**Hand-over after the visit to a mail-order packing firm**

They pack seeds, hardware and textiles into polyethylene bags at about forty benches, and want a bench-top impulse bag sealer worked with one hand. Other packers have asked for the same, so plan on 10,000 a year.

**Work**
- Bags up to 450 mm wide, closed in one stroke. Film from 2 × 0.05 mm to 2 × 0.2 mm, changed several times a day. Seam at least 1.5 mm wide.
- Up to 200 mm of spare film lies flat beyond the seam, and must not be folded or cut.
- Up to 5 seals a minute through a shift.
- At least 110 mm clear above the middle of the jaw when open, for a full bag's neck and a hand.
- No more than 70 N at the middle of the grip.
- Heating ends by itself at the set time, shows that it has ended, and stops at once if the operator lets go.

**Place**
- It stands loose on a strip of bench 780 mm long and 140 mm deep; the cord may overhang.
- One person carries it between benches: 10 kg at most, and it must not swing open on the way.
- Dry room, 10 to 35 °C.

**Supply**
- 230 V, 50 Hz, earthed CEE 7/3 or 7/5 socket, 1.5 m away.
- The circuit is shared with scales and printers: 1 kW at most during a seal, also at 10% over-voltage, and nothing between seals.
- Safety to EN 60335-1, class I.

**Upkeep**
- Their own staff change worn heater parts from above with one screwdriver.

**Our side**
We make small electrical appliances. Our largest press gives 160 tonnes, and assembly is by hand with hand tools.

## Design

**What the brief comes down to**

The hard cases are thick film (2 × 0.2 mm), which needs heat and even pressure over the whole width, and the hand, which has 70 N to press the jaw and stretch whatever reopens it. Length, depth and mass limit where a transformer can go.

**1. Hinge the jaw at one end**

A hinge along the back of the jaw would stand where 200 mm of spare film must lie. An arm hinged at one end leaves both long sides open. The jaw is 520 mm, which leaves 35 mm at each side of a 450 mm bag.

**2. Put the transformer under the jaw**

The machine reaches 185 mm beyond the jaw for hinge, controls and cord grip: 705 mm in all. A 170 mm transformer core at the end would make that 875 mm, over the 780 mm strip; turned crosswise it is deeper than 140 mm. So the body is a hollow ridge, 120 mm deep over its skirt, with the transformer hung inside.

The transformer is rated for pulses and weighs 3 kg. One rated for a continuous 700 VA weighs roughly 7 kg, and would take the 8.5 kg machine past 10 kg.

**3. Let the pressure bar float**

A pad fixed to the arm fails on thick film. The jaw starts 43 mm from the pin and ends at 563 mm. A 450 mm bag laid at the near end reaches 493 mm. With 0.4 mm of film, its near edge is gripped first and the pad stands off at its far edge by 0.4 × 493/43 − 0.4 = 4.2 mm. The whole pad is only 6.8 mm high.

The pad therefore sits in an extruded aluminium bar that rocks and slides 5 mm on one cross screw in the arm. Forks near both ends guide it sideways. Two springs of 2.5 N/mm, squeezed from 41 to 30 mm, press with 2 × 2.5 × 11 = 55 N as the pad lands and 80 N at the end of the slot. They, and not the operator, set the pressure until the slot ends.

**4. Ribbon: 3 × 0.15 mm nichrome**

On thick film the melted band is estimated at 0.6 to 1 mm narrower than the ribbon. A 2 mm ribbon would leave 1 to 1.4 mm, under the 1.5 mm asked. A 5 mm ribbon at the same heat per area takes 700 × 5/3 = 1,170 W, over the limit. With 1.4 Ω in the circuit, 31 V drives 22 A, or about 690 W.

Hot, the ribbon grows by 520 × 15·10⁻⁶ × 225 = 1.8 mm. Phosphor bronze bow springs at both ends take this up. Their tongues lean outward, so the pull draws each eyelet down. Phenolic insulators and a PTFE-glass tape keep the ribbon off the earthed body; a PTFE-glass cloth over it releases the film.

**5. Opening of 25 degrees**

The pad's middle then stands 303 sin 25° − 29.5 cos 25° + 29.5 = 131 mm above the ridge. At 20 degrees it is 105 mm, too little. At 35 degrees the return spring's lever falls to 54 mm and its pull to about 50 N: 2.7 N·m against some 3.2 N·m of arm weight, so the arm would sink.

At 25 degrees the spring gives 57 N × 79 mm = 4.5 N·m against about 3.6. Shut, it gives 82 N × 114 mm = 9.3 N·m. The arm's solid heel stops flat on an 8 mm rubber buffer.

**6. One lever for return and switching**

A steel lever on the hinge pin passes down through the body's top. The return spring pulls its tail forward, and its top pushes the arm up. The same tail trips a microswitch half-way down the bar's slot, when the film is already gripped with 68 N. The switch feeds the whole timer, so letting go cuts the heat and an open machine draws nothing. Slots in the switch bracket set the trip point.

**7. Timing and live parts**

A dial sets 0.2 to 2.1 s. Lamp and relay are to share one circuit, so that light and heat end together. The relay and timing parts aren't in the model yet. The timer is live, so only an insulating shaft and the lamp's lens pass its plastic panel. Screwed ties hold the mains leads at the far wall, away from the lever.

**8. Grip above the body**

The handle runs back from the arm's nose, with the hand about 490 mm from the pin. The push lands between the feet, and the handle adds no length. The force at the end of the slot is (80 × 0.303 + 82 × 0.115 − 3 for the arm's weight without the bar, which rests on the film)/0.494 = 62 N.

**Making, at 10,000 a year**

- Body and arm: die-cast aluminium A380, walls mostly 3.5 mm, drafted and open below. The ridge is milled level, bores and threads are machined, then powder coat.
- Hinge bracket (3 mm) and switch lever (2 mm): S355, progressive dies; pin holes reamed in line after bending.
- Bottom plate: 1 mm galvanised steel, cut in one stroke. 3.16 m of edge × 1 mm × 320 MPa = 1.0 MN, about 103 tonnes. At 2 mm the press is too small.
- Transformer frame and switch bracket: 1.5 mm galvanised steel, stamped.
- Clamp plates: stamped stainless steel. Bow springs: stamped strip.
- Pressure bar and silicone pad: extruded, one section each.
- Handle (glass-filled PA6), panel, knob, terminal cover and strap: injection-moulded, with draft and cored thick places.
- Terminal insulators: moulded phenolic. Dial: laser-cut. Buffer and the card behind the microswitch: die-cut. Coil springs: wound from spring steel.
- Hinge pin: turned, milled and ground.
- Bought: transformer, microswitch, ribbon with brass eyelets, tape, cloth, potentiometer, lamp, corded plug, ties, feet and screws.

**Assembly**

1. Lower the switch lever into the body; screw on the hinge bracket with its buffer.
2. From below, fit insulators, bow springs and heater lugs.
3. Stick on the tape, hook on the ribbon, lay the cloth, and screw on clamp plates and terminal cover.
4. Build handle, springs, bar and pad into the arm. Lower it, push in the pin and lock it with the set screw.
5. Fit microswitch, transformer and return spring; set the trip point.
6. Fit cord, earth lug and ties. Screw on the control panel with its board.
7. Lay in the bottom plate; fix it with the feet and its earth screw.
8. Test earth, insulation, timing and a seam. Put on the strap.

**Check against the brief**

| Target | Verdict |
|---|---|
| 450 mm bags | Met: 520 mm jaw |
| 2 × 0.05 to 2 × 0.2 mm film, 1.5 mm seam | To be tested; estimated 2 mm or more |
| 200 mm spare film | Met: both sides open, no cutter |
| 5 seals a minute | To be tested. Transformer losses average about 56 W × 2.1 s × 5/60 s = 10 W; the ribbon adds 690 W × 2.1 s × 5/60 s = 121 W, so the casing's temperature must be worked out too |
| 110 mm opening | Met: 131 mm |
| 70 N at mid-grip | Met: 62 N |
| Heat ends at the set time, with a signal, and on release | Release: met, the switch cuts the feed. Set time and signal: open until the circuit is drawn and tested |
| 780 × 140 mm | Met: 705 × 126 mm, strap included |
| 10 kg | Met: 8.5 kg |
| Stays shut when carried | Strap over the arm, hooked under the skirt, holds the spring's (9.3 − 4)/0.51 = 10 N; lifted by the handle it takes up to 80 N more, so its hooks are still to be proved |
| Dry room, 10 to 35 °C | To be tested at 35 °C; not sealed against liquid |
| Socket at 1.5 m | Met: 2.5 m cord, of which 0.7 m of core may run inside |
| 1 kW, nothing between seals | Between seals met: 0 W open. Sealing, (690 + 56) W × 1.21 = 903 W at 253 V, but the ribbon's size gives it only about 1.27 Ω; with no more in the circuit it's 1 kW. Its least resistance must be fixed and the input measured |
| EN 60335-1 | Missed: on empty jaws the ribbon can overheat its insulating tape; all else to be tested |
| Heater parts changed from above | Met in layout; reach to the rear hook, between lever cheeks 26 mm apart, to be tried |

**Still to be solved: the ribbon's top temperature**

The top dial setting on empty jaws takes the ribbon past the 260 °C rating of tape and cloth. The instructions ask for the lowest setting that seals, but that doesn't rule it out. The timer must sense the ribbon's temperature and end the pulse short of 260 °C; the model still lacks this. Nichrome's resistance rises by only a few per cent on the way there, so another ribbon alloy or a separate sensor has to be chosen, quick enough for a 2.1 s pulse and safely insulated from the live timer. Before release it must be tested on warm, empty jaws at 253 V and on 2 × 0.2 mm film.

**Weak spots**

- At the grip's rear end the force is about a fifth higher, so over 70 N.
- Only the hand holds the jaw while the seam cools; how long it must stay down is to be found in the seam tests.
- Let go from shut, the arm overswings by an estimated 9 to 11 degrees; trials must show whether it needs a damper beside the buffer.
- The lever has only 12.5 mm from pin centre to edge, because heel and buffer need the room.
- With the plug turned round, the timer stays live when the arm is up. A two-pole switch would end that, and has to be decided on before release.

design.py (build123d, millimetres) builds the pieces and their assembly, and ends with product, the parts list, where each made piece names the folder of its shop programs. Part 1 of 2:

FILE: design.py
"""Hand-lever impulse bag sealer: 520 mm jaw, 230 V, 700 W."""
from functools import cache
from math import asin, atan2, cos, degrees, radians, sin, sqrt, tan

from build123d import *


JAW = 520
POSE, OPEN = 1.5, 25  # the arm's angle under its strap, and wide open

# Body: x = 0 in the middle of the jaw, z = 0 on the bench
WALL, FRONT_WALL = 3.5, 5
BASE_Z, SKIRT_Z, SKIRT_STEP = 8, 15, 1.5
REAR_X, FRONT_X, HALF, REAR_LEAN, FRONT_LEAN, CORNER = -331.5, 345.5, 58.5, 2, 4, 10
CREASE_Y, CREASE_Z, KNEE_Y, KNEE_Z, RIDGE_Y, RIDGE_Z = 56, 96, 20, 132, 6, 142
TOWER_FOOT_X, TOWER_X, TOWER_Y, TOWER_Z = -238, -272, 40, 139
SEAT_Y, SEAT_Z, PEDESTAL_Y = 28.5, 147, 16.5
LEVER_WINDOW_X, LEVER_WINDOW_Y, SLOT_X, SLOT_Y = -283, 17, 279, 8
BOSS, RIB, MOUTH_D = 10, 3, 6.5
FOOT_H, FEET = 12, [(x, y) for x in (-278, 292) for y in (-38, 38)]
PLATE_T, PLATE_GAP, VENT_W, VENT_L, VENT_PITCH = 1, 0.7, 3, 50, 8
REBATE = 2  # the step inside the skirt that bears the bottom plate's edge all round
VENTS = [x + k * VENT_PITCH for x in (-150, 164) for k in range(-3, 4)]
CORD_Y, CORD_Z, CORD_D, CORD_HOLE, CORD_FLATS = 28, 34, 6.8, 12, 10.8  # hole for a strain relief bushing
EARTH, BOND = (-250, 30, 101), (-195, 38)  # the earth stud, and the screw that earths the bottom plate
TIES, TIE_Z = [(x, 38) for x in (-236, -60, 200)], 34  # bosses for the ties that hold the mains leads at the far wall
BUNDLE_D, TIE_W, TIE_T, TIE_HEAD_L, TIE_HEAD_H, TIE_HOLE, TIE_EYE_T = 5, 3.6, 1.2, 6.4, 4.6, 4.4, 1.8  # 3.6 mm cable ties

# Heater
TAPE_T, TAPE_W, TAPE_L, RIBBON_T, RIBBON_W, EYE = 0.2, 10, JAW + 12, 0.15, 3, 4.4
EYELET_D, EYELET_T, CRIMP_W, CRIMP_L = 8, 0.5, 5, 3.5
CLOTH_T, CLOTH_R, CLOTH_LAP = 0.13, 1, 3.5
CLOTH_Z = RIDGE_Z + TAPE_T + RIBBON_T
CLAMP_X, CLAMP_L, CLAMP_T, CLAMP_PITCH, CLAMP_Y, CLAMP_SKIRT, CLAMP_LIP = 10, 494, 0.8, 171, 27, 12, 9
TERMINAL_X, TERMINAL_Z, TERMINAL_L, TERMINAL_W = 240, 125, 18, 12  # the flat seats under the ridge
INSULATOR_W, INSULATOR_T, KEY_H, FLANGE_D, FLANGE_T, SLEEVE_D, SLEEVE_L, LUG_D, LUG_T = 20, 4, 2, 14, 2.5, 8, 2.8, 15, 1
BOW_T, BOW_R, BOW_W, BOW_X, BOW_NECK, TONGUE_W = 0.8, 5, 14, 25, 8, 2.4
COVER_X, COVER_L, COVER_Y, COVER_H, COVER_WALL = 319, 56, 14, 7, 2

# Hinge and arm: x and z from the pin's axis
PIN_X, PIN_Z, PIN_D, PIN_L, PIN_PLAY, PIN_END_R = -303, 172, 10, 70, 0.08, 2
BRACKET_T, BRACKET_R, BRACKET_L, BRACKET_Y, EAR_TOP, BRACKET_SCREW_Y = 3, 3, 35, 29.5, 14, 20.5
GUARD_X, GUARD_Y = 26.5, 11  # a tongue of the bracket that keeps fingers out of the lever's window
BUFFER_T, BUFFER_REAR, BUFFER_FRONT, BUFFER_Y, HEEL_X = 8, -23, -5.5, 24, -14
HUB_PLAY, HUB_WALL, SET_SCREW_Y, CSK_D = 0.5, 7, 23.5, 9.5
FLAT_X, FLAT_L = PIN_D / 2 - 0.5, 5  # the flat on the pin that the set screw bears on
ARM_Y, ARM_DRAFT, ARM_UNDER, ARM_REAR_X, ARM_REAR_R, CROWN_R, HUB_R = 20, 2, -13, -24, 22, 12, 13.5
PEAK_X, PEAK_Z, NOSE_X, NOSE_L, NOSE_Z, NOSE_UNDER = 248, 36, 622, 50, 30, -1
HEEL = (PIN_Z - SEAT_Z - BRACKET_T - BUFFER_T + ARM_UNDER * cos(radians(OPEN))) / sin(radians(OPEN))  # lands flat on the buffer
BAR_X, CROSS_SEAT_Y, CROSS_BORE = -PIN_X, -16, 11
GIVE = 5  # the arm goes on by so much at the cross screw once the pad is down, and the switch closes half-way
OVER = degrees(asin(GIVE / BAR_X))
ROCK_REAR, ROCK_FRONT, GUIDE_X, GUIDE_PLAY, BAR_SPRING_X, BAR_SPRING_Z = 2, 2.5, 235, 0.3, 155, 25
LEVER_T, LEVER_Y, LEVER_TOP, LEVER_SEAT_X, TAB_X, TAB_Y, TAB_Z, TAB_H = 2, 15, 13, 32, 20, 3.2, -143, 14
LEVER_EYE = 12.5  # from the pin's axis to the edge of the lever's cheeks
HOOK_X, HOOK_Z, HOOK_D = 30.5, -115, 4  # the pin in the lever that the return spring pulls on

# Pressure bar and pad: z from the cross screw
BAR_Y, BAR_UNDER, BAR_SHOULDER, WEB_Y = 10.5, -28, -20.5, 2
TROUGH_Y, TROUGH_TOP, TROUGH_FLOOR, TROUGH_UNDER, TROUGH_WALL, SLOT_W = 8, 11, -5, -8.5, 3, 5.2
PAD_Y, PAD_HEAD_Y, PAD_HEAD_H, PAD_PLAY, PAD_FACE = 6, 8, 3.5, 0.25, -29.5

# Handle: from the middle of the arm's nose
HANDLE_Y, HANDLE_LEAN, HANDLE_WALL, HANDLE_SCREWS = 19, 6, 3, (-34, 2)
HANDLE_TOP = [(-202, 56), (-183, 56), (20, 29)]
HANDLE_UNDER = [(-205, 47), (-185, 43), (-NOSE_L - 1, 25.5), (-NOSE_L, 0)]
GATE_X, GATE_W, GATE_T = -42, 4, 2  # the gate, on an upright land on the far side of the foot

# Controls: from the knob's axis on the body's front face
KNOB_Z, LAMP_V, LAMP_D, TURN, TICKS, TICK_R, TICK_L = 46.5, 30.5, 8, 300, 9, 18, 6
PANEL_T, PANEL_FLOOR, DIAL_T, DIAL_HOLE, COLLAR_D, COLLAR_H = 5, 2.5, 1, 8, 11, 2
PANEL_SCREWS = [(-38, -25.5), (38, -25.5), (0, 63)]
KNOB_D, KNOB_TOP_D, KNOB_SKIRT_D, KNOB_H, KNOB_GAP, FLUTES = 22.5, 20, 26, 21.5, 4, 12
BOARD_W, BOARD_H, BOARD_V, BOARD_T, BOARD_GAP = 68, 58, 14, 1.6, 10
BOARD_SCREWS = [(u, BOARD_V + v) for u in (-29.5, 29.5) for v in (-24.5, 24.5)]
BOARD_PADS = {name: (11.25 - 7.5 * k, 37.5) for k, name in enumerate(("N", "T2", "T1", "L"))}
FUSE_AT = (-27, 19.75)  # the peg of the fuse holder
POT_H, POT_PIN_V, POT_PITCH, POT_PEG, POT_PIN_HOLE, POT_PEG_HOLE, LAMP_PITCH = 6.8, -7, 2.5, 4.4, 1.1, 2.2, 2.54  # 9 mm potentiometer, 8 mm LED

# Transformer and microswitch
CORE_X, CORE_Z, CORE_L, CORE_W, CORE_H, COIL_L, COIL_W, COIL_H = 70, 81, 170, 76, 30, 126, 50, 66
CORE_SCREWS = [(x, y) for x in (-77, 77) for y in (-27, 27)]
FRAME_L, FRAME_T, FRAME_H, ANCHOR_X, SHIELD_T = 194, 1.5, 12, -91, 0.5
SWITCH_L, SWITCH_H, SWITCH_T, SWITCH_HOLES = 27.8, 15.9, 10.3, [(-11.1, 5.15), (11.1, -5.15)]  # V3 microswitch
PLUNGER_AT, PLUNGER_FREE, COMMON_AT, LEAF_AT, LEAF_L, LEAF_FACE = 6.3, 10.75, -9, (-11.5, 8.2), 50, 0.9
LEAF_TILT, LEAF_TRIP, LEAF_SWING = 6.9, 3.7, 6.8  # degrees: the leaf's slope when free, and how far it turns to switch and at most
SWITCH_X = TAB_X + TAB_Z * sin(radians(OVER / 2)) - LEAF_AT[1] - LEAF_FACE - LEAF_L * sin(radians(LEAF_TILT - LEAF_TRIP))
SWITCH_Z = TAB_Z + LEAF_AT[0] + LEAF_L
HANGER_X, HANGER_Z, HANGER_SCREWS, HANGER_SET = -8, -76, (32, 44), 4

STRAP_X, STRAP_W, STRAP_T, STRAP_R, STRAP_KINK_Z, STRAP_TOP_Y, STRAP_TOP_Z = 207, 25, 1.6, 1, 120, 26, 216.7
PITCH = {3: 0.5, 4: 0.7, 5: 0.8}
LOW, HIGH = (Align.CENTER, Align.CENTER, Align.MIN), (Align.CENTER, Align.CENTER, Align.MAX)
DOWN = Rot(180, 0, 0)


def mirrored(half):
    """The corners (x, y, radius) of one side, followed by those of the other."""
    return half + [(-x, *rest) for x, *rest in reversed(half)]


def rectangle(width, height, *radius):
    return mirrored([(width / 2, -height / 2, *radius), (width / 2, height / 2, *radius)])


def outline(corners):
    """A polygon through corners (x, y) or (x, y, radius)."""
    with BuildSketch() as face:
        Polygon(*[c[:2] for c in corners], align=None)
        for x, y, radius in (c for c in corners if len(c) == 3):
            fillet(face.vertices().sort_by_distance((x, y, 0))[0], radius)
    return face.sketch


def prism(plane, section, length, both=True, taper=0):
    """A section, or its corners, drawn out to both sides of a plane or to one."""
    with BuildPart() as part:
        with BuildSketch(plane):
            add(outline(section) if isinstance(section, list) else section)
        extrude(amount=length / 2 if both else length, both=both, taper=taper)
    return part.part


def folded(line, thickness, radius):
    """The section of a sheet that follows a centre line, with one inside radius."""
    with BuildSketch() as section:
        with BuildLine():
            FilletPolyline(*line, radius=radius + thickness / 2)
        trace(line_width=thickness)
    return section.sketch


def tiers(*rows, edge=0):
    """A block through rows (z, rear x, front x, half width, rear radius, front radius), its top edge rounded."""
    with BuildPart() as block:
        for z, x0, x1, y, r0, r1 in rows:
            with BuildSketch(Plane.XY.offset(z)):
                add(outline([(x0, -y, r0), (x1, -y, r1), (x1, y, r1), (x0, y, r0)]))
        loft(ruled=True)
        if edge:
            fillet(block.faces().sort_by(Axis.Z)[-1].edges(), edge)
    return block.part


def boss(d, height, draft=2):
    Cone(d / 2, d / 2 + height * tan(radians(draft)), height, align=LOW, mode=Mode.SUBTRACT)


def countersink(d, head):
    """The seat of a countersunk screw whose head lies flush at z = 0."""
    Cone(d / 2, head / 2, (head - d) / 2, align=HIGH, mode=Mode.SUBTRACT)
    Cone(d / 2, d / 2 + 0.1, 10, align=HIGH, mode=Mode.SUBTRACT)


def pilot_depth(d, depth):
    return depth + 3 * PITCH[d]


def tapped(d, depth):
    """A tapped hole along -z, with the tap drill's run-out and point."""
    r, deep = (d - PITCH[d]) / 2, pilot_depth(d, depth)
    with BuildPart() as hole:
        with BuildSketch(Plane.XZ):
            Polygon((0, 0.5), (d / 2, 0.5), (d / 2, -depth), (r, -depth), (r, -deep), (0, -deep - 0.6 * r), align=None)
        revolve()
    return hole.part


def end_x(z, x):
    """Where the leaning end that starts at x lies at height z."""
    return x + (z - SKIRT_Z) * tan(radians(-FRONT_LEAN if x > 0 else REAR_LEAN))


# Places
HINGE = Pos(PIN_X, 0, PIN_Z)
ARM = HINGE * Rot(0, -POSE, 0)
BAR = ARM * Pos(BAR_X, 0, 0)
PANEL = Pos(end_x(KNOB_Z, FRONT_X), 0, KNOB_Z) * Rot(0, -FRONT_LEAN, 0) * Plane.YZ.location
BOARD = PANEL * Pos(0, 0, -BOARD_GAP) * Rot(0, 180, 0)
CORD = Pos(end_x(CORD_Z, REAR_X) + WALL - 2.1, CORD_Y, CORD_Z) * Rot(0, -90, 0)
SWITCH = HINGE * Plane((SWITCH_X, SWITCH_T / 2, SWITCH_Z), x_dir=(0, 0, -1), z_dir=(0, -1, 0)).location
CORE = Pos(CORE_X, 0, CORE_Z)
CLAMPS = [Pos(CLAMP_X, 0, 0) * Rot(0, 0, a) * Pos(0, -CLAMP_Y, KNEE_Z + KNEE_Y - CLAMP_Y) * Rot(45, 0, 0) for a in (0, 180)]
TERMINALS = [Rot(0, 0, a) * Pos(TERMINAL_X, 0, TERMINAL_Z) for a in (0, 180)]
LOOM_Y, LOOM_Z = TIES[0][1] + TIE_HOLE + TIE_HEAD_H + BUNDLE_D / 2, TIE_Z - (BUNDLE_D + TIE_T + TIE_HEAD_L) / 2

# Tapped holes of the body: their mouths, with z pointing out of the metal
*FOOT_HOLES, BOND_HOLE = PLATE_HOLES = [Pos(x, y, FOOT_H + PLATE_T) * DOWN for x, y in FEET + [BOND]]
TIE_HOLES = [Pos(x, y, TIE_Z) * DOWN for x, y in TIES]
CORE_HOLES = [CORE * Pos(x, y) * DOWN for x, y in CORE_SCREWS]
HANGER_HOLES = [HINGE * Pos(HANGER_X, y, HANGER_Z) * DOWN for y in HANGER_SCREWS]
TERMINAL_HOLES = [place * DOWN for place in TERMINALS]
EARTH_HOLE, COVER_HOLE = Pos(*EARTH) * DOWN, Pos(COVER_X, 0, RIDGE_Z)
BRACKET_HOLES = [Pos(PIN_X, y, SEAT_Z) for y in (-BRACKET_SCREW_Y, BRACKET_SCREW_Y)]
CLAMP_HOLES = [place * Pos(k * CLAMP_PITCH, 0) for place in CLAMPS for k in (-1, 0, 1)]
PANEL_HOLES = [PANEL * Pos(u, v) for u, v in PANEL_SCREWS]
HOLES_BELOW = [(p, 4, 10) for p in PLATE_HOLES + TIE_HOLES + CORE_HOLES + HANGER_HOLES + TERMINAL_HOLES + [EARTH_HOLE]]
HOLES_ABOVE = [(p, 5, 14) for p in BRACKET_HOLES + [COVER_HOLE]]
HOLES_SLANTED = [(p, 5, 14) for p in CLAMP_HOLES] + [(p, 4, 7) for p in PANEL_HOLES]


def body_form(w):
    """The body's outside (w = 0) or the room in it (w = WALL)."""
    r = CORNER - w
    rear, front = (lambda z: end_x(z, REAR_X) + w), (lambda z: end_x(z, FRONT_X) - w * FRONT_WALL / WALL)
    low, crease, knee, tower, seat, top = BASE_Z - w, CREASE_Z - 0.4 * w, KNEE_Z - 0.75 * w, TOWER_Z - w, SEAT_Z - w, RIDGE_Z - w
    knee_y, seat_x = KNEE_Y - 0.65 * w, BRACKET_L / 2
    with BuildPart() as form:
        add(tiers(*[(z, rear(z), front(z), y, r, r) for z, y in ((low, HALF - w), (crease, CREASE_Y - w), (knee, knee_y))]))
        add(tiers((crease, rear(crease), TOWER_FOOT_X - w, CREASE_Y - w, r, r), (tower, rear(tower), TOWER_X - w / 2, TOWER_Y - 0.7 * w, r, r), edge=3 - w / 2))
        add(tiers((tower - 3, PIN_X - seat_x - 1.5 + w, LEVER_WINDOW_X + 2.5 - 2 * w, SEAT_Y + 2.5 - w, 7 - w, 7 - w),
                  (seat, PIN_X - seat_x + w, LEVER_WINDOW_X - 0.5 - 2 * w, SEAT_Y - w, 6 - w, 6 - w), edge=2 - w / 4))
        add(tiers((knee, JAW / 2 + 1 + w, front(knee), knee_y, 1, r), (top, JAW / 2 + 2 + w, front(top), PEDESTAL_Y - 0.8 * w, 3, r), edge=2.5 - w / 3))
        add(prism(Plane.YZ.offset(LEVER_WINDOW_X + 3), mirrored([(knee_y, knee), (RIDGE_Y - 0.3 * w, CLOTH_Z - w)]), SLOT_X - LEVER_WINDOW_X - 9, both=False))
    return form.part


@cache
def body_room():
    """The hollow under the body, with its rebate, bosses and ribs."""
    with BuildPart() as room:
        add(body_form(WALL))
        add(tiers(*[(z, REAR_X + WALL - s, FRONT_X - FRONT_WALL + s, HALF - WALL + s, CORNER - WALL + s, CORNER - WALL + s)
                    for z, s in ((BASE_Z - WALL, REBATE + 0.4), (FOOT_H + PLATE_T, REBATE))], edge=0.5))
        for place, d, _ in HOLES_BELOW:
            with Locations(place.position):
                boss(2 * d, SEAT_Z - place.position.Z, 0.55 if place in PLATE_HOLES + TIE_HOLES else 1)
        for place in TERMINALS:
            add(prism(Plane(place), rectangle(TERMINAL_L, TERMINAL_W, 1), RIDGE_Z - TERMINAL_Z, both=False, taper=-2), mode=Mode.SUBTRACT)
        for x, y in FEET + [BOND] + TIES:
            z = TIE_Z if y > 0 and x <= TIES[-1][0] else FOOT_H + PLATE_T  # the mains leads pass under these ribs, behind the bosses
            add(prism(Plane((x, y * 1.3, z)), rectangle(RIB - 1, 22), TOWER_Z, both=False, taper=-0.6), mode=Mode.SUBTRACT)
        with Locations(*[p * Pos(0, 0, -12) for p, _, _ in HOLES_ABOVE]):
            boss(BOSS, 12)
        with Locations(*[(p * Pos(0, 0, -4.5)).position - (0, 0, 6) for p in CLAMP_HOLES]):
            boss(BOSS + 2, 16)
    return room.part


def top_windows():
    """The openings for the switch lever and both terminals, and two notches under the cloth that let the lever in."""
    sink, notch = KNEE_Z - 8, (-JAW / 2 - 5, -JAW / 2 + 11, LEVER_WINDOW_Y - LEVER_Y + 1.4)
    windows = [(0, LEVER_WINDOW_X, -JAW / 2, LEVER_WINDOW_Y), (0, JAW / 2, SLOT_X, SLOT_Y), (1.5 - LEVER_Y, *notch), (LEVER_Y - 1.5, *notch)]
    return [Pos(0, at) * tiers((sink, x0 + 0.5, x1 - 0.5, y - 0.5, 2, 2), (SEAT_Z + 1, x0 - 0.5, x1 + 0.5, y + 0.5, 2, 2)) for at, x0, x1, y in windows]


def end_windows():
    """The openings for the timer and the cord."""
    with BuildPart() as timer:
        with BuildSketch(Plane.YZ.offset(FRONT_X - 14)), Locations((0, KNOB_Z + BOARD_V - 0.5)):
            RectangleRounded(BOARD_W + 3, BOARD_H + 3, 4)
        extrude(amount=50, taper=-3)
    with BuildPart() as cord:
        with BuildSketch(Plane(CORD)):
            Circle(CORD_HOLE / 2)
            Rectangle(CORD_HOLE, CORD_FLATS, mode=Mode.INTERSECT)
        extrude(amount=-3)
        with Locations(CORD):
            Cone(8.5, 11, 40, align=LOW)
    return timer.part, cord.part


@cache
def body_outside():
    with BuildPart() as outside:
        add(body_form(0))
        add(tiers(*[(z, REAR_X - s, FRONT_X + s, HALF + s, CORNER + s, CORNER + s) for z, s in ((BASE_Z, SKIRT_STEP), (SKIRT_Z, SKIRT_STEP - 0.3))], edge=1))
        add(top_windows(), mode=Mode.SUBTRACT)
    return outside.part


def make_body():
    with BuildPart() as body:
        add(body_outside())
        add([body_room(), *end_windows()], mode=Mode.SUBTRACT)
        with Locations((0, 0, RIDGE_Z)):
            Box(2 * SLOT_X, 2 * KNEE_Y, 2, align=LOW, mode=Mode.SUBTRACT)  # the ridge is milled level
        add([place * tapped(d, depth) for place, d, depth in HOLES_BELOW + HOLES_ABOVE + HOLES_SLANTED], mode=Mode.SUBTRACT)
        with Locations(*[place for place, _, _ in HOLES_ABOVE]):
            Cone(0, MOUTH_D / 2, MOUTH_D / 2, align=HIGH, mode=Mode.SUBTRACT)  # room for the countersunk heads
    return body.part


PLATE_LAP = REBATE - PLATE_GAP
PLATE_REAR, PLATE_FRONT, PLATE_Y = REAR_X + WALL - PLATE_LAP, FRONT_X - FRONT_WALL + PLATE_LAP, HALF - WALL + PLATE_LAP
PLATE_OUTLINE = [(x, s * PLATE_Y, CORNER - WALL + PLATE_LAP) for x, s in ((PLATE_REAR, -1), (PLATE_FRONT, -1), (PLATE_FRONT, 1), (PLATE_REAR, 1))]


def make_bottom_plate():
    with BuildPart() as plate:
        with BuildSketch():
            add(outline(PLATE_OUTLINE))
            with Locations(*FEET, BOND):
                Circle(4.5 / 2, mode=Mode.SUBTRACT)
            with Locations(*[(x, 0) for x in VENTS]):
                SlotCenterToCenter(VENT_L, VENT_W, rotation=90, mode=Mode.SUBTRACT)
        extrude(amount=PLATE_T)
    return plate.part


def arm_form(w):
    """The arm's outside (w = 0) or the room in it (w = WALL), before its underside is cut back."""
    low, step = ARM_UNDER - w, NOSE_X - NOSE_L
    y = ARM_Y - w + w * tan(radians(ARM_DRAFT))
    with BuildPart() as form:
        add(prism(Plane.XZ, [(w + ARM_REAR_X, low), (step + 2 * WALL, low), (step + 2 * WALL, NOSE_Z - 0.2 - w), (PEAK_X, PEAK_Z - w, 400),
                             (w - ARM_REAR_R, ARM_REAR_R - 1 - w, ARM_REAR_R - w)], 3 * ARM_Y))
        add(prism(Plane.YZ, mirrored([(y, low), (y - 60 * tan(radians(ARM_DRAFT)), low + 60)]), 4 * NOSE_X), mode=Mode.INTERSECT)
        fillet([e for e in form.edges() if abs(e.center().Y) > 1 and e.center().Z > low + 1 and e.center().X < step], CROWN_R - w)
        with BuildSketch(Plane.XY.offset(low)):
            with Locations((NOSE_X, 0)):
                Circle(y)
                Rectangle(NOSE_L - w, 2 * y, align=(Align.MAX, Align.CENTER))
        extrude(amount=NOSE_Z - w - low, taper=ARM_DRAFT)
    return form.part


def below_arm():
    """All that lies under the arm's lower edge, which rises from the cross screw to the nose, and at the heel."""
    far = NOSE_X + 100
    rise = (NOSE_UNDER - ARM_UNDER) * (far - BAR_X) / (NOSE_X + ARM_Y - BAR_X)
    heel = [(-HEEL, ARM_UNDER), (-100, ARM_UNDER + (100 - HEEL) * tan(radians(OPEN)))]
    return prism(Plane.XZ, [(-100, -100), (far, -100), (far, ARM_UNDER + rise), (BAR_X, ARM_UNDER), *heel], 200)

def hub_form(w):
    lean, r = 30 * tan(radians(ARM_DRAFT)), HUB_R - w
    with BuildPart() as form:
        with BuildSketch(Plane.YZ):
            inner, outer = ARM_Y if w else CROWN_R, BRACKET_Y - HUB_PLAY - w
            Polygon((inner, ARM_UNDER), (outer, ARM_UNDER), (outer - lean, ARM_UNDER + 30), (inner + lean, ARM_UNDER + 30), align=None)
            mirror(about=Plane.YZ)
        extrude(amount=20, both=True)
        rear = HUB_R - HUB_WALL if w else r  # a thick rear wall takes the set screw
        side = [(r + 0.5, ARM_UNDER), (r - 0.5, r, r - 1), (0.5 - rear, r, rear - 1), (-0.5 - rear, ARM_UNDER)]
        add(prism(Plane.XZ, side, 2 * BRACKET_Y), mode=Mode.INTERSECT)
    return form.part


@cache
def arm_room():
    """The hollow in the arm, with a solid heel, seats for the lever and the springs, and a fork that guides each end of the bar."""
    forks = [(BAR_X + s * GUIDE_X, TROUGH_TOP / cos(a) + (GUIDE_X + RIB / 2) * tan(a)) for s, a in ((-1, radians(ROCK_REAR)), (1, radians(ROCK_FRONT)))]
    ribs = [(ARM_REAR_X, ARM_UNDER - WALL, 2 * (HEEL_X - ARM_REAR_X)), (-6, LEVER_TOP + 0.6, RIB), (LEVER_SEAT_X, LEVER_TOP, 5), (BAR_X, ARM_UNDER + 5, BOSS)]
    ribs += [(BAR_X + s * GUIDE_X / 3, TROUGH_TOP + 2 * GIVE, RIB) for s in (-1, 1)] + [(x, 0, RIB) for x, _ in forks]
    with BuildPart() as room:
        add(arm_form(WALL))
        for x, z, thick in ribs:
            add(prism(Plane((x, 0, z)), rectangle(thick, 2 * ARM_Y), 50, both=False, taper=-ARM_DRAFT), mode=Mode.SUBTRACT)
        for x, top in forks:
            y = TROUGH_Y + GUIDE_PLAY
            add(prism(Plane.YZ.offset(x), mirrored([(y + top * tan(radians(ARM_DRAFT)), 0), (y, top)]), 3 * RIB))
        add(prism(Plane.YZ.offset(BAR_X), mirrored([(ARM_Y - 8, ARM_UNDER), (ARM_Y - 9.6, PEAK_Z - WALL - 3, 6)]), 2 * BOSS))
        for x in (BAR_X - BAR_SPRING_X, BAR_X + BAR_SPRING_X):
            with Locations((x, 0, BAR_SPRING_Z)):
                boss(BOSS, 10, 5)
                Cone(2.5, 3.1, 7, align=HIGH, mode=Mode.SUBTRACT)
        add(hub_form(WALL))
    return room.part


@cache
def arm_outside():
    with BuildPart() as outside:
        add([arm_form(0), hub_form(0)])
        add(below_arm(), mode=Mode.SUBTRACT)
    return outside.part


def make_arm():
    with BuildPart() as arm:
        add(arm_outside())
        add(arm_room(), mode=Mode.SUBTRACT)
        Cylinder(PIN_D / 2, PIN_L, rotation=(90, 0, 0), mode=Mode.SUBTRACT)
        with Locations(Pos(BAR_X, CROSS_SEAT_Y, 0) * Rot(90, 0, 0)):
            Cylinder(CROSS_BORE / 2, 5, align=LOW, mode=Mode.SUBTRACT)
            Cylinder(5 / 2, 2 * ARM_Y, align=HIGH, mode=Mode.SUBTRACT)  # both walls are tapped in line, so the screw doesn't draw them together
        with Locations((0, SET_SCREW_Y, 0)):
            Cylinder(4 / 2, HUB_R + 1, rotation=(0, -90, 0), align=LOW, mode=Mode.SUBTRACT)  # for the set screw that locks the pin
        with Locations(*[(NOSE_X + x, 0, NOSE_Z) for x in HANDLE_SCREWS]):
            Cylinder(4.5 / 2, 3 * WALL, mode=Mode.SUBTRACT)
    return arm.part


def handle_form(w):
    """The handle's outside (w = 0) or the room in it, before its underside is cut back."""
    (tip_x, tip_z), (top_x, top_z) = HANDLE_UNDER[0], HANDLE_TOP[0]
    with BuildPart() as form:
        with BuildSketch():
            SlotCenterPoint((tip_x, 0), (0, 0), 2 * (HANDLE_Y - w))
        extrude(amount=top_z + 1, taper=HANDLE_LEAN)
        side = [(tip_x + w, 0), (HANDLE_TOP[-1][0], 0), *[(x, z - w) for x, z in HANDLE_TOP[:0:-1]], (top_x + w, top_z - w), (tip_x + w, tip_z - w)]
        add(prism(Plane.XZ, side, 3 * HANDLE_Y), mode=Mode.INTERSECT)
        top = form.faces().filter_by(lambda f: f.normal_at().Z > 0.9)
        fillet([e for f in top for e in f.edges() if abs(e.center().Y) > 1 or e.center().X > 0], 2.5 - w / 2)
    return form.part


def below_handle():
    return prism(Plane.XZ, [(-260, -60), (80, -60), (80, 0), *HANDLE_UNDER[::-1], (-260, HANDLE_UNDER[0][1])], 200)


@cache
def handle_room():
    """The cored underside, with a spine, two ribs in the grip, the rear wall and two screw bosses."""
    with BuildPart() as room:
        add(handle_form(HANDLE_WALL))
        add(prism(Plane.YZ, mirrored([(0.7, 0), (1.3, 60)]), 500), mode=Mode.SUBTRACT)
        for y in (-6.5, 6.5):
            add(prism(Plane((0.5 - NOSE_L, y, 0), x_dir=(0, 1, 0), z_dir=(1, 0, 0)), mirrored([(0.6, 0), (1.2, 60)]), -110, both=False), mode=Mode.SUBTRACT)
        add(prism(Plane.XZ, [(-NOSE_L, 0), (2.2 - NOSE_L, 0), (2.7 - NOSE_L, 51), (-NOSE_L - 2, 51)], 3 * HANDLE_Y), mode=Mode.SUBTRACT)
        with Locations(*[(x, 0) for x in HANDLE_SCREWS]):
            boss(8.4, 40, 0.6)
        for x, depth in zip(HANDLE_SCREWS, (33, 28.5)):
            with Locations((x, 0)):
                Cone(1.85, 1.55, depth, align=LOW)
    return room.part


def handle_outside():
    with BuildPart() as outside:
        add(handle_form(0))
        add(prism(Plane((GATE_X, HANDLE_Y - 1, 0)), rectangle(GATE_W + 1, 2), GATE_T + 0.5, both=False, taper=1))  # the gate's land
        add(below_handle(), mode=Mode.SUBTRACT)
    return outside.part


def make_handle():
    with BuildPart() as handle:
        add(handle_outside())
        add(handle_room(), mode=Mode.SUBTRACT)
    return handle.part


LIP_TOP = BAR_UNDER + 1.8
HEAD_TOP, PAD_SCREW_Z = LIP_TOP + PAD_HEAD_H, LIP_TOP + PAD_HEAD_H / 2
BAR_SECTION = mirrored([
    (PAD_HEAD_Y, HEAD_TOP), (PAD_HEAD_Y, LIP_TOP), (PAD_Y + PAD_PLAY, LIP_TOP), (PAD_Y + PAD_PLAY, BAR_UNDER), (BAR_Y, BAR_UNDER),
    (BAR_Y, BAR_SHOULDER), (WEB_Y, BAR_SHOULDER), (WEB_Y, TROUGH_UNDER), (TROUGH_Y, TROUGH_UNDER), (TROUGH_Y, TROUGH_TOP),
    (TROUGH_Y - TROUGH_WALL, TROUGH_TOP), (TROUGH_Y - TROUGH_WALL, TROUGH_FLOOR)])
PAD_SECTION = mirrored([(PAD_Y, PAD_FACE), (PAD_Y, LIP_TOP + PAD_PLAY), (PAD_HEAD_Y - PAD_PLAY, LIP_TOP + PAD_PLAY), (PAD_HEAD_Y - PAD_PLAY, HEAD_TOP)])
SLOT_L = GIVE + 5


def make_pressure_bar():
    with BuildPart() as bar:
        add(prism(Plane.YZ, BAR_SECTION, JAW))
        with BuildSketch(Plane.XZ), Locations((0, -GIVE / 2)):
            SlotOverall(SLOT_L, SLOT_W, rotation=90)  # the cross screw rides in it
        extrude(amount=BAR_Y, both=True, mode=Mode.SUBTRACT)
        with Locations((0, 0, PAD_SCREW_Z)):
            Cylinder(3 / 2, BAR_Y, rotation=(-90, 0, 0), align=LOW, mode=Mode.SUBTRACT)  # for the set screw that keeps the pad in
    return bar.part


def make_pad():
    return prism(Plane.YZ, PAD_SECTION, JAW)


BRACKET_LINE = mirrored([(-BRACKET_Y - BRACKET_T / 2, EAR_TOP), (-BRACKET_Y - BRACKET_T / 2, SEAT_Z - PIN_Z + BRACKET_T / 2)])
EAR = mirrored([(BRACKET_L / 2, -10, 20), (BRACKET_L / 2 - 5, EAR_TOP, 14)])
GUARD = [(BRACKET_L / 2, -GUARD_Y), (GUARD_X, -GUARD_Y, 3), (GUARD_X, GUARD_Y, 3), (BRACKET_L / 2, GUARD_Y)]
LEDGE = [(-BRACKET_L / 2, BUFFER_Y), (BUFFER_REAR, BUFFER_Y, 2), (BUFFER_REAR, -BUFFER_Y, 2), (-BRACKET_L / 2, -BUFFER_Y)]  # under the buffer


def make_hinge_bracket():
    with BuildPart() as bracket:
        add(prism(Plane.YZ, folded(BRACKET_LINE, BRACKET_T, BRACKET_R), BRACKET_L))
        add(prism(Plane.XZ, EAR + mirrored([(-BRACKET_L / 2, -30)]), PIN_L), mode=Mode.INTERSECT)
        add([prism(Plane.XY.offset(SEAT_Z - PIN_Z), tongue, BRACKET_T, both=False) for tongue in (GUARD, LEDGE[::-1])])
        Cylinder(PIN_D / 2, PIN_L, rotation=(90, 0, 0), mode=Mode.SUBTRACT)
        with Locations(*[(0, y, SEAT_Z - PIN_Z + BRACKET_T) for y in (-BRACKET_SCREW_Y, BRACKET_SCREW_Y)]):
            CounterSinkHole(5.5 / 2, CSK_D / 2, counter_sink_angle=90)  # the screws' cones line the bracket up with the ridge
    return bracket.part


BUFFER_OUTLINE = [(x, s * BUFFER_Y, 2) for x, s in ((BUFFER_REAR, -1), (BUFFER_FRONT, -1), (BUFFER_FRONT, 1), (BUFFER_REAR, 1))]


def make_buffer():  # takes the knock of the rising arm's heel
    return prism(Plane.XY, BUFFER_OUTLINE, BUFFER_T, both=False)


def make_hinge_pin():
    with BuildPart() as pin:
        Cylinder((PIN_D - PIN_PLAY) / 2, PIN_L)
        fillet(pin.edges().filter_by(GeomType.CIRCLE), PIN_END_R)
        with Locations(*[(-FLAT_X, 0, z) for z in (-SET_SCREW_Y, SET_SCREW_Y)]):  # two flats, so that either end goes in first
            Box(PIN_D, PIN_D, FLAT_L, align=(Align.MAX, Align.CENTER, Align.CENTER), mode=Mode.SUBTRACT)
    return pin.part


# The lever's cheeks curl round the hinge seat, and clear the ridge while the buffer gives
TAIL_X, TAIL_Z = TAB_X + 2 * LEVER_T, TAB_Z - TAB_H / 2
LEVER_LINE = mirrored([(LEVER_T / 2 - LEVER_Y, TAIL_Z), (LEVER_T / 2 - LEVER_Y, LEVER_TOP - LEVER_T / 2)])
CHEEK_REAR = [(-9, 8.3, 2), (-LEVER_EYE, 4.5, 8), (-LEVER_EYE, -LEVER_EYE, 12), (10, -13, 8),
              (22.5, -24, 8), (22.5, -39.5, 5), (-1, -45, 12), (-2, -59, 15), (TAIL_X, -103, 15)]
CHEEK_FRONT = [(TAIL_X + 13, TAIL_Z, 4), (TAIL_X + 13, -98, 20), (8, -53.5, 3), (24, -48, 20), (35.5, -39.5, 8), (35.5, 8)]
TAB_LINE = [(TAIL_X + 1, LEVER_T / 2 - LEVER_Y), (TAB_X + LEVER_T / 2, LEVER_T / 2 - LEVER_Y), (TAB_X + LEVER_T / 2, TAB_Y)]


def make_switch_lever():
    with BuildPart() as lever:
        add(prism(Plane.YZ, folded(LEVER_LINE, LEVER_T, LEVER_T), 100))
        top = [(CHEEK_FRONT[-1][0], 20), (CHEEK_REAR[0][0], 20)]
        add(prism(Plane.XZ, CHEEK_REAR + [(TAIL_X, TAIL_Z)] + CHEEK_FRONT[:-1] + top, 3 * LEVER_Y), mode=Mode.INTERSECT)
        add(prism(Plane.XY.offset(TAB_Z), folded(TAB_LINE, LEVER_T, LEVER_T), TAB_H))
        for x, z, d in ((0, 0, PIN_D), (HOOK_X, HOOK_Z, HOOK_D)):
            with Locations((x, 0, z)):
                Cylinder(d / 2, 3 * LEVER_Y, rotation=(90, 0, 0), mode=Mode.SUBTRACT)
    return lever.part


HANGER_Y = SWITCH_T / 2 + SHIELD_T + FRAME_T / 2
HANGER_LINE = [(HANGER_Y, SWITCH_Z - 17), (HANGER_Y, HANGER_Z - FRAME_T / 2), (HANGER_SCREWS[1] + 7, HANGER_Z - FRAME_T / 2)]
HANGER_SIDE = [(HANGER_X - 8, HANGER_Z), (HANGER_X - 8, HANGER_Z - 12, 4), (HANGER_X + 4, HANGER_Z - 24, 4), (HANGER_X + 4, SWITCH_Z - 17, 2),
               (HANGER_X + 25, SWITCH_Z - 17, 2), (HANGER_X + 25, HANGER_Z - 11, 2), (HANGER_X + 9, HANGER_Z - 9, 2), (HANGER_X + 9, HANGER_Z)]
HANGER_HOLES_XZ = [(SWITCH_X + y, SWITCH_Z - x) for x, y in SWITCH_HOLES]


def make_switch_bracket():
    with BuildPart() as bracket:
        add(prism(Plane.YZ, folded(HANGER_LINE, FRAME_T, FRAME_T), 60))
        add(prism(Plane.XZ, HANGER_SIDE, 120), mode=Mode.INTERSECT)
        with Locations(*[(x, HANGER_Y, z) for x, z in HANGER_HOLES_XZ]):
            Cylinder(3.4 / 2, 2 * FRAME_T, rotation=(90, 0, 0), mode=Mode.SUBTRACT)
        with BuildSketch(Plane.XY.offset(HANGER_Z)), Locations(*[(HANGER_X, y) for y in HANGER_SCREWS]):
            SlotCenterToCenter(HANGER_SET, 4.5)  # slots to set the trip point
        extrude(amount=-FRAME_T, mode=Mode.SUBTRACT)
    return bracket.part


SHIELD_OUTLINE = [(-16.5, -12, 1), (24, -12, 1), (24, 10, 1), (-16.5, 10, 1)]


def make_switch_insulator():
    with BuildPart() as shield:
        add(prism(Plane.XY, SHIELD_OUTLINE, SHIELD_T, both=False))
        with Locations(*SWITCH_HOLES):
            Hole(3.2 / 2)
    return shield.part


FRAME_LINE = mirrored([(-CORE_W / 2 - 1.5 * FRAME_T, FRAME_H), (-CORE_W / 2 - 1.5 * FRAME_T, -FRAME_T / 2)])
FRAME_WINDOW = rectangle(COIL_L + 2, COIL_W + 2, 4)


def make_transformer_frame():
    with BuildPart() as frame:
        add(prism(Plane.YZ, folded(FRAME_LINE, FRAME_T, FRAME_T), FRAME_L))
        add(prism(Plane.XY, FRAME_WINDOW, 4 * FRAME_T), mode=Mode.SUBTRACT)
        with Locations(*CORE_SCREWS):
            Hole(4.5 / 2)
        with Locations((ANCHOR_X, 0)):
            Hole(HOOK_D / 2)  # the return spring hooks in here
    return frame.part


# The tongue leans outward at 45 degrees, so the ribbon's pull draws its eyelet down onto the shoulders
BOW_Z, BOW_KNEE, BOW_SHOULDER, BOW_TIP = -INSULATOR_T - BOW_T / 2, RIDGE_Z - TERMINAL_Z - 3, 4, 9
BOW_LINE = [(-BOW_W / 2 - 1, BOW_Z), (BOW_X, BOW_Z), (BOW_X, BOW_KNEE), (BOW_X + BOW_TIP * sin(radians(45)), BOW_KNEE + BOW_TIP * cos(radians(45)))]
BOW_SIDE = [(BOW_W / 2, 1), (BOW_NECK / 2, BOW_KNEE - 2.5)]


def make_bow_spring():
    with BuildPart() as bow:
        add(prism(Plane.XZ, folded(BOW_LINE, BOW_T, BOW_R), BOW_W))
        add(prism(Plane.YZ, mirrored([(BOW_W / 2, -10), *BOW_SIDE, (BOW_NECK / 2, 30)]), 100), mode=Mode.INTERSECT)
        with Locations(Pos(BOW_X, 0, BOW_KNEE) * Rot(0, 45, 0) * Pos(0, 0, BOW_SHOULDER)), GridLocations(0, TONGUE_W + BOW_NECK, 1, 2):
            Box(4 * BOW_T, BOW_NECK, BOW_TIP, align=LOW, mode=Mode.SUBTRACT)
        Hole(SLEEVE_D / 2 + 0.1)
    return bow.part


def bow_channel():
    return prism(Plane.YZ, mirrored([(BOW_W / 2 + 0.2, -KEY_H), (BOW_W / 2 + 0.1, 0)]), 4 * TERMINAL_L)


def make_insulating_washer():  # it straddles its seat in the body and the bow spring, so that neither can turn
    with BuildPart() as washer:
        add(prism(Plane.XY.offset(-KEY_H), rectangle(TERMINAL_L, INSULATOR_W, 1), INSULATOR_T + 2 * KEY_H, both=False, taper=1))
        add(bow_channel(), mode=Mode.SUBTRACT)
        add(prism(Plane.YZ, mirrored([(TERMINAL_W / 2 + 0.15, INSULATOR_T), (TERMINAL_W / 2 + 0.25, INSULATOR_T + KEY_H)]), 2 * TERMINAL_L), mode=Mode.SUBTRACT)
        Cone(LUG_D / 2 + 0.4, LUG_D / 2 + 0.3, KEY_H, align=HIGH, mode=Mode.SUBTRACT)
        Cone(2.3, 2.2, INSULATOR_T, align=LOW, mode=Mode.SUBTRACT)
        Cone(SLEEVE_D / 2 + 0.15, SLEEVE_D / 2 + 0.1, SLEEVE_L - LUG_T - BOW_T + 0.3, align=LOW, mode=Mode.SUBTRACT)
    return washer.part


def make_insulating_bush():
    with BuildPart() as bush:
        Cone(FLANGE_D / 2, FLANGE_D / 2 - 0.1, FLANGE_T, align=LOW)
        Cone(SLEEVE_D / 2, SLEEVE_D / 2 - 0.15, FLANGE_T + SLEEVE_L, align=LOW)
        Cone(2.35, 2.2, FLANGE_T + SLEEVE_L, align=LOW, mode=Mode.SUBTRACT)
    return bush.part


def make_lower_tape():
    with BuildPart() as tape:
        Box(TAPE_L, TAPE_W, TAPE_T, align=LOW)
    return tape.part


CLOTH_LINE = mirrored([(y, z + 0.6 * CLOTH_T) for y, z in ((-KNEE_Y - CLOTH_LAP, KNEE_Z - CLOTH_LAP), (-KNEE_Y, KNEE_Z), (-RIDGE_Y, CLOTH_Z))])


def make_cover_cloth():
    return prism(Plane.YZ, folded(CLOTH_LINE, CLOTH_T, CLOTH_R), JAW)


LIP_ANGLE = radians(45) - atan2(CLOTH_Z - KNEE_Z, KNEE_Y - RIDGE_Y)
LIP_START = (CLAMP_Y - KNEE_Y) / cos(radians(45))
CLAMP_LINE = [(-CLAMP_SKIRT, CLAMP_T / 2), (LIP_START, CLAMP_T / 2), (LIP_START + CLAMP_LIP * cos(LIP_ANGLE), CLAMP_T / 2 - CLAMP_LIP * sin(LIP_ANGLE))]
CLAMP_CORNER = 5


def make_clamp_plate():
    with BuildPart() as plate:
        add(prism(Plane.YZ, folded(CLAMP_LINE, CLAMP_T, 2 * CLAMP_T), CLAMP_L))
        fillet(plate.edges().filter_by(Axis.Z).group_by(Axis.Y)[0], CLAMP_CORNER)
        with GridLocations(CLAMP_PITCH, 0, 3, 1):
            Hole(5.5 / 2)
    return plate.part


def cover_form(w):
    with BuildPart() as form:
        with BuildSketch():
            SlotCenterPoint((-COVER_L, 0), (0, 0), 2 * (COVER_Y - w))
        extrude(amount=2, taper=1.5)
        extrude(form.faces().sort_by(Axis.Z)[-1], amount=COVER_H - 2 - w, taper=35)
        add(prism(Plane.XZ, [(-COVER_L - w, 0), (20, 0), (20, 10), (0.5 - COVER_L - w, 10)], 40), mode=Mode.INTERSECT)
    return form.part


def make_terminal_cover():
    with BuildPart() as cover:
        add(cover_form(0))
        add(cover_form(COVER_WALL), mode=Mode.SUBTRACT)
        Cone(5, 5.2, COVER_H - 1, align=LOW)
        with BuildSketch(Plane((SLOT_X - COVER_X - 1.8, 0, -2.5))):
            Rectangle(1.4, 2 * SLOT_Y - 2)  # keys the cover in the body's slot
        extrude(amount=COVER_H + 1.5, taper=-1)
        with Locations((0, 0, COVER_H)):
            countersink(5.3, CSK_D)
    return cover.part


PANEL_OUTLINE = mirrored([(45, -31, 5), (42.5, 41, 8), (6, 71, 6)])
RECESS = mirrored([(38.5, -20, 1.5), (37.5, 37, 1.5), (18, 53, 1.5)])
PANEL_POCKETS = [mirrored([(31, -28.5, 1), (31, -22.5, 1)]), *[[(s * 19, 55.5, 0.6), (s * 7, 65.5, 0.6), (s * 7, 55.5, 1)] for s in (-1, 1)]]


def make_control_panel():
    with BuildPart() as panel:
        add(prism(Plane.XY, PANEL_OUTLINE, PANEL_T, both=False, taper=1.5))
        fillet(panel.faces().sort_by(Axis.Z)[-1].edges(), 1.2)
        add(prism(Plane.XY.offset(PANEL_FLOOR), RECESS, PANEL_T, both=False, taper=-5), mode=Mode.SUBTRACT)
        for pocket in PANEL_POCKETS:
            add(prism(Plane.XY, pocket, PANEL_T - PANEL_FLOOR, both=False, taper=2), mode=Mode.SUBTRACT)  # cored from behind
        with Locations(*BOARD_SCREWS):
            Cone(3, 3.15, BOARD_GAP, align=HIGH)
            Cone(1.25, 1.1, BOARD_GAP, align=HIGH, mode=Mode.SUBTRACT)
        with Locations((0, LAMP_V, PANEL_FLOOR)):
            Cone(COLLAR_D / 2, COLLAR_D / 2 - 0.2, COLLAR_H, align=LOW)
        for v, d in ((0, 6.5), (LAMP_V, LAMP_D + 0.2)):
            with Locations((0, v)):
                Cone(d / 2, d / 2 + 0.1, PANEL_T, align=LOW, mode=Mode.SUBTRACT)
        with Locations(*[(u, v, PANEL_T) for u, v in PANEL_SCREWS]):
            countersink(4.3, 7.7)
    return panel.part


DIAL_OUTLINE = mirrored([(38.2, -19.7, 1.5), (37.2, 36.8, 1.5), (17.9, 52.7, 1.5)])
TICK_ANGLES = [90 + TURN / 2 - k * TURN / (TICKS - 1) for k in range(TICKS)]
DIAL_HOLES = [(0, DIAL_HOLE), (LAMP_V, COLLAR_D + 0.5)]

def make_dial():
    with BuildPart() as dial:
        add(prism(Plane.XY, DIAL_OUTLINE, DIAL_T, both=False))
        for v, d in DIAL_HOLES:
            with Locations((0, v)):
                Hole(d / 2)
        with Locations(*[Rot(0, 0, a) * Pos(TICK_R, 0, DIAL_T) for a in TICK_ANGLES]):
            Box(TICK_L, 0.5, 0.3, align=HIGH, mode=Mode.SUBTRACT)
    return dial.part

def knob_room():
    """The knob's hollow, with a hub for a 6 mm splined shaft."""
    with BuildPart() as room:
        Cone(KNOB_D / 2 - 2.6, KNOB_TOP_D / 2 - 2.6, KNOB_H - 2, align=LOW)
        with Locations((0, 0, 1.5)):
            boss(9.4, KNOB_H, 0.6)
            Cone(3.2, 3.1, 4, align=LOW)
            Cylinder(5.8 / 2, 9.6, align=LOW)
            Cone(2.75, 2.45, KNOB_H - 3.5, align=LOW)
    return room.part


def make_knob():
    lean = degrees(atan2(KNOB_D - KNOB_TOP_D, 2 * KNOB_H))
    with BuildPart() as knob:
        Cone(KNOB_D / 2, KNOB_TOP_D / 2, KNOB_H, align=LOW)
        fillet(knob.edges().sort_by(Axis.Z)[-1], 0.8)
        with Locations(*[Rot(0, 0, (k + 0.5) * 360 / FLUTES) * Pos(KNOB_D / 2 + 1.2, 0, 0) * Rot(0, -lean, 0) for k in range(FLUTES)]):
            Cylinder(2, KNOB_H + 1, align=LOW, mode=Mode.SUBTRACT)
        Cone(KNOB_SKIRT_D / 2, KNOB_SKIRT_D / 2 - 0.5, 2.5, align=LOW)
        with Locations((0, 0, 2.5)):
            Cone(KNOB_SKIRT_D / 2 - 0.5, KNOB_D / 2 - 1.5, 3.5, align=LOW)  # the skirt flares out of the flutes
        with Locations((0, KNOB_SKIRT_D / 2 - 0.5, 2)):
            Box(1, 1.6, 3, align=LOW, mode=Mode.SUBTRACT)  # the pointer
        add(knob_room(), mode=Mode.SUBTRACT)
    return knob.part


BOARD_OUTLINE = [(u, BOARD_V + v, r) for u, v, r in rectangle(BOARD_W, BOARD_H, 3)]


def make_timer_board():
    with BuildPart() as board:
        with BuildSketch():
            add(outline(BOARD_OUTLINE))
            for d, places in ((3.2, BOARD_SCREWS), (POT_PIN_HOLE, [(k * POT_PITCH, POT_PIN_V) for k in (-1, 0, 1)]),
                              (POT_PEG_HOLE, [(-POT_PEG, 0), (POT_PEG, 0)]), (0.9, [(s * LAMP_PITCH / 2, LAMP_V) for s in (-1, 1)]), (2.7, [FUSE_AT])):
                with Locations(*places):
                    Circle(d / 2, mode=Mode.SUBTRACT)
        extrude(amount=BOARD_T)
    return board.part


STRAP_Y, STRAP_Z, BARB_Y, BARB_H = HALF + SKIRT_STEP + 2, BASE_Z - STRAP_T / 2, HALF - WALL - 2, 4
STRAP_LINE = mirrored([(-BARB_Y, STRAP_Z + BARB_H), (-BARB_Y, STRAP_Z), (-STRAP_Y, STRAP_Z), (4.4 - STRAP_Y, STRAP_KINK_Z), (-STRAP_TOP_Y, STRAP_TOP_Z + STRAP_T / 2)])


def make_strap():  # its ends hook up behind the skirt
    return prism(Plane.XY, folded(STRAP_LINE, STRAP_T, STRAP_R), STRAP_W, taper=0.6)


def make_spring(outer, wire, length):
    with BuildPart() as spring:
        Cylinder(outer / 2, length, align=LOW)
        Hole(outer / 2 - wire)
    return spring.part


BAR_SPRING = dict(outer=9, wire=1.1, length=BAR_SPRING_Z - TROUGH_FLOOR)
HOOK_PIN, ANCHOR = (ARM * Pos(HOOK_X, 0, HOOK_Z)).position, (CORE * Pos(ANCHOR_X, 0, -CORE_H - FRAME_T / 2)).position
PULL, WIRE = (ANCHOR - HOOK_PIN).normalized(), 2
HOOK_AT, ANCHOR_AT = HOOK_PIN - PULL * (HOOK_D + WIRE) / 2, ANCHOR - PULL * (HOOK_D - WIRE - 0.3) / 2
RETURN_SPRING = dict(outer=22, wire=WIRE, length=(ANCHOR_AT - HOOK_AT).length)


def make_bar_spring():
    return make_spring(**BAR_SPRING)


def make_return_spring():
    with BuildPart() as spring:
        add(make_spring(**RETURN_SPRING))
        with Locations((0, 0, 0), (0, 0, RETURN_SPRING["length"])):
            Box(HOOK_D + 2, 24, 15, mode=Mode.SUBTRACT)  # the eyes
    return spring.part


# Bought parts
def make_screw(d, length, head, height, sunk=False, point=0):
    """A cross-recessed screw: pan head, or countersunk."""
    top = 0 if sunk else height
    with BuildPart() as screw:
        if sunk:
            Cone(d / 2, head / 2, (head - d) / 2, align=HIGH)
        else:
            Cylinder(head / 2, height, align=LOW)
            fillet(screw.edges().sort_by(Axis.Z)[-1], 0.55 * height)
        Cylinder(d / 2, length - point, align=HIGH)
        if point:
            with Locations((0, 0, point - length)):
                Cone(d / 10, d / 2, point, align=HIGH)
        for a in (0, 90):
            add(prism(Plane.XZ.rotated((0, 0, a)), mirrored([(0.1 * d, top - 0.5 * d), (0.5 * d, top)]), 0.2 * d), mode=Mode.SUBTRACT)
    return screw.part


def make_ring(outer, bore, height):
    with BuildPart() as ring:
        Cylinder(outer / 2, height, align=LOW)
        Hole(bore / 2)
    return ring.part


def make_nut(flats, bore, height):
    with BuildPart() as nut:
        with BuildSketch():
            RegularPolygon(flats / 2, 6, major_radius=False)
            Circle(bore / 2, mode=Mode.SUBTRACT)
        extrude(amount=height)
    return nut.part


def make_set_screw(d, length):
    with BuildPart() as screw:
        Cylinder(d / 2, length, align=HIGH)
        chamfer(screw.edges().sort_by(Axis.Z)[0], 0.12 * d)
        with BuildSketch():
            RegularPolygon(d / 4, 6, major_radius=False)
        extrude(amount=-d / 2, mode=Mode.SUBTRACT)
    return screw.part


def make_foot():
    with BuildPart() as foot:
        Cone(8.5, 10, FOOT_H, align=LOW)
        fillet(foot.edges().sort_by(Axis.Z)[0], 1.2)
        Cylinder(4.5, FOOT_H - 3.4, align=LOW, mode=Mode.SUBTRACT)
        Hole(4.3 / 2)
    return foot.part


def make_lug(outer, bore, thickness, barrel, start, sleeve, length):
    with BuildPart() as lug:
        with BuildSketch():
            Circle(outer / 2)
            Rectangle(start + 1, barrel - 1, align=(Align.MIN, Align.CENTER))
            Circle(bore / 2, mode=Mode.SUBTRACT)
        extrude(amount=thickness)
        with BuildSketch(Plane.YZ.offset(start)), Locations((0, barrel / 2)):
            Circle(sleeve / 2)
            Circle(barrel / 2 - thickness, mode=Mode.SUBTRACT)
        extrude(amount=length)
    return lug.part


def make_ribbon():
    with BuildPart() as ribbon:
        Box(JAW + 2 * CRIMP_L, RIBBON_W, RIBBON_T, align=LOW)
    return ribbon.part


def make_eyelet():
    """The ribbon's cold end: brass carries the current from where the ridge ends."""
    hook_x = TERMINAL_X + BOW_X + RIDGE_Z + TAPE_T + EYELET_T - TERMINAL_Z - BOW_KNEE + BOW_T * sin(radians(45))
    eye_x = hook_x - sqrt(EYE**2 - TONGUE_W**2) / 2 - JAW / 2
    with BuildPart() as eyelet:
        with BuildSketch():
            Rectangle(eye_x, CRIMP_W, align=(Align.MIN, Align.CENTER))
            with Locations((eye_x, 0)):
                Circle(EYELET_D / 2)
                Circle(EYE / 2, mode=Mode.SUBTRACT)
        extrude(amount=EYELET_T)
        Box(2 * CRIMP_L, RIBBON_W, RIBBON_T, align=LOW, mode=Mode.SUBTRACT)
    return eyelet.part


# The windings come out as sleeved leads: 0.75 mm2 on the primary, 4 mm2 on the secondary
LEAD_D, HEAVY_D = 2.4, 4.2
TAILS = {name: ((s * (COIL_L / 2 + 5), y, 8), d) for name, s, y, d in (("P1", 1, 12, LEAD_D), ("P2", 1, -12, LEAD_D), ("S1", -1, 0, HEAVY_D), ("S2", 1, 0, HEAVY_D))}


def make_transformer():
    with BuildPart() as transformer:
        with Locations((0, 0, -CORE_H / 2)):
            Box(COIL_L, COIL_W, COIL_H)
            fillet(transformer.edges(), 8)
            Box(CORE_L, CORE_W, CORE_H)
        for at, d in TAILS.values():
            with Locations(at):
                Cylinder(d / 2, 12, rotation=(0, 90, 0))
        with Locations(*CORE_SCREWS):
            Hole(4.5 / 2)
    return transformer.part


def make_microswitch():
    with BuildPart() as switch:
        Box(SWITCH_L, SWITCH_H, SWITCH_T, align=LOW)
        fillet(switch.edges().filter_by(Axis.Z), 1)
        with Locations(*SWITCH_HOLES):
            Hole(3.1 / 2)
        with Locations(*[(LEAF_AT[0], SWITCH_H / 2 + 0.2, z) for z in (1.2, SWITCH_T - 1.2)]):
            Box(3, 2, 2.4)  # ears for the leaf's pin
        with Locations((*LEAF_AT, SWITCH_T / 2)):
            Cylinder(0.8, SWITCH_T - 2, mode=Mode.SUBTRACT)
        with Locations((PLUNGER_AT, SWITCH_H / 2, SWITCH_T / 2)):
            Cylinder(2, 12, rotation=(90, 0, 0), mode=Mode.SUBTRACT)
        with Locations((COMMON_AT, -SWITCH_H / 2, SWITCH_T / 2)):
            Box(0.5, 16, 4.8)  # common
        with Locations(*[(SWITCH_L / 2, y, SWITCH_T / 2) for y in (4.5, -1.5)]):
            Box(16, 0.5, 4.8)  # normally closed, normally open
    return switch.part


def make_switch_leaf():
    with BuildPart() as leaf:
        with Locations(Pos(*LEAF_AT, SWITCH_T / 2) * Rot(0, 0, LEAF_TILT)):
            Cylinder(0.7, SWITCH_T - 2.2)
            with Locations((LEAF_L / 2, LEAF_FACE - 0.25)):
                Box(LEAF_L, 0.5, 4.4)
        with Locations((PLUNGER_AT, PLUNGER_FREE + 0.1, SWITCH_T / 2)):
            Cylinder(1.5, 4, rotation=(90, 0, 0), align=LOW)  # the plunger goes down with it
    return leaf.part
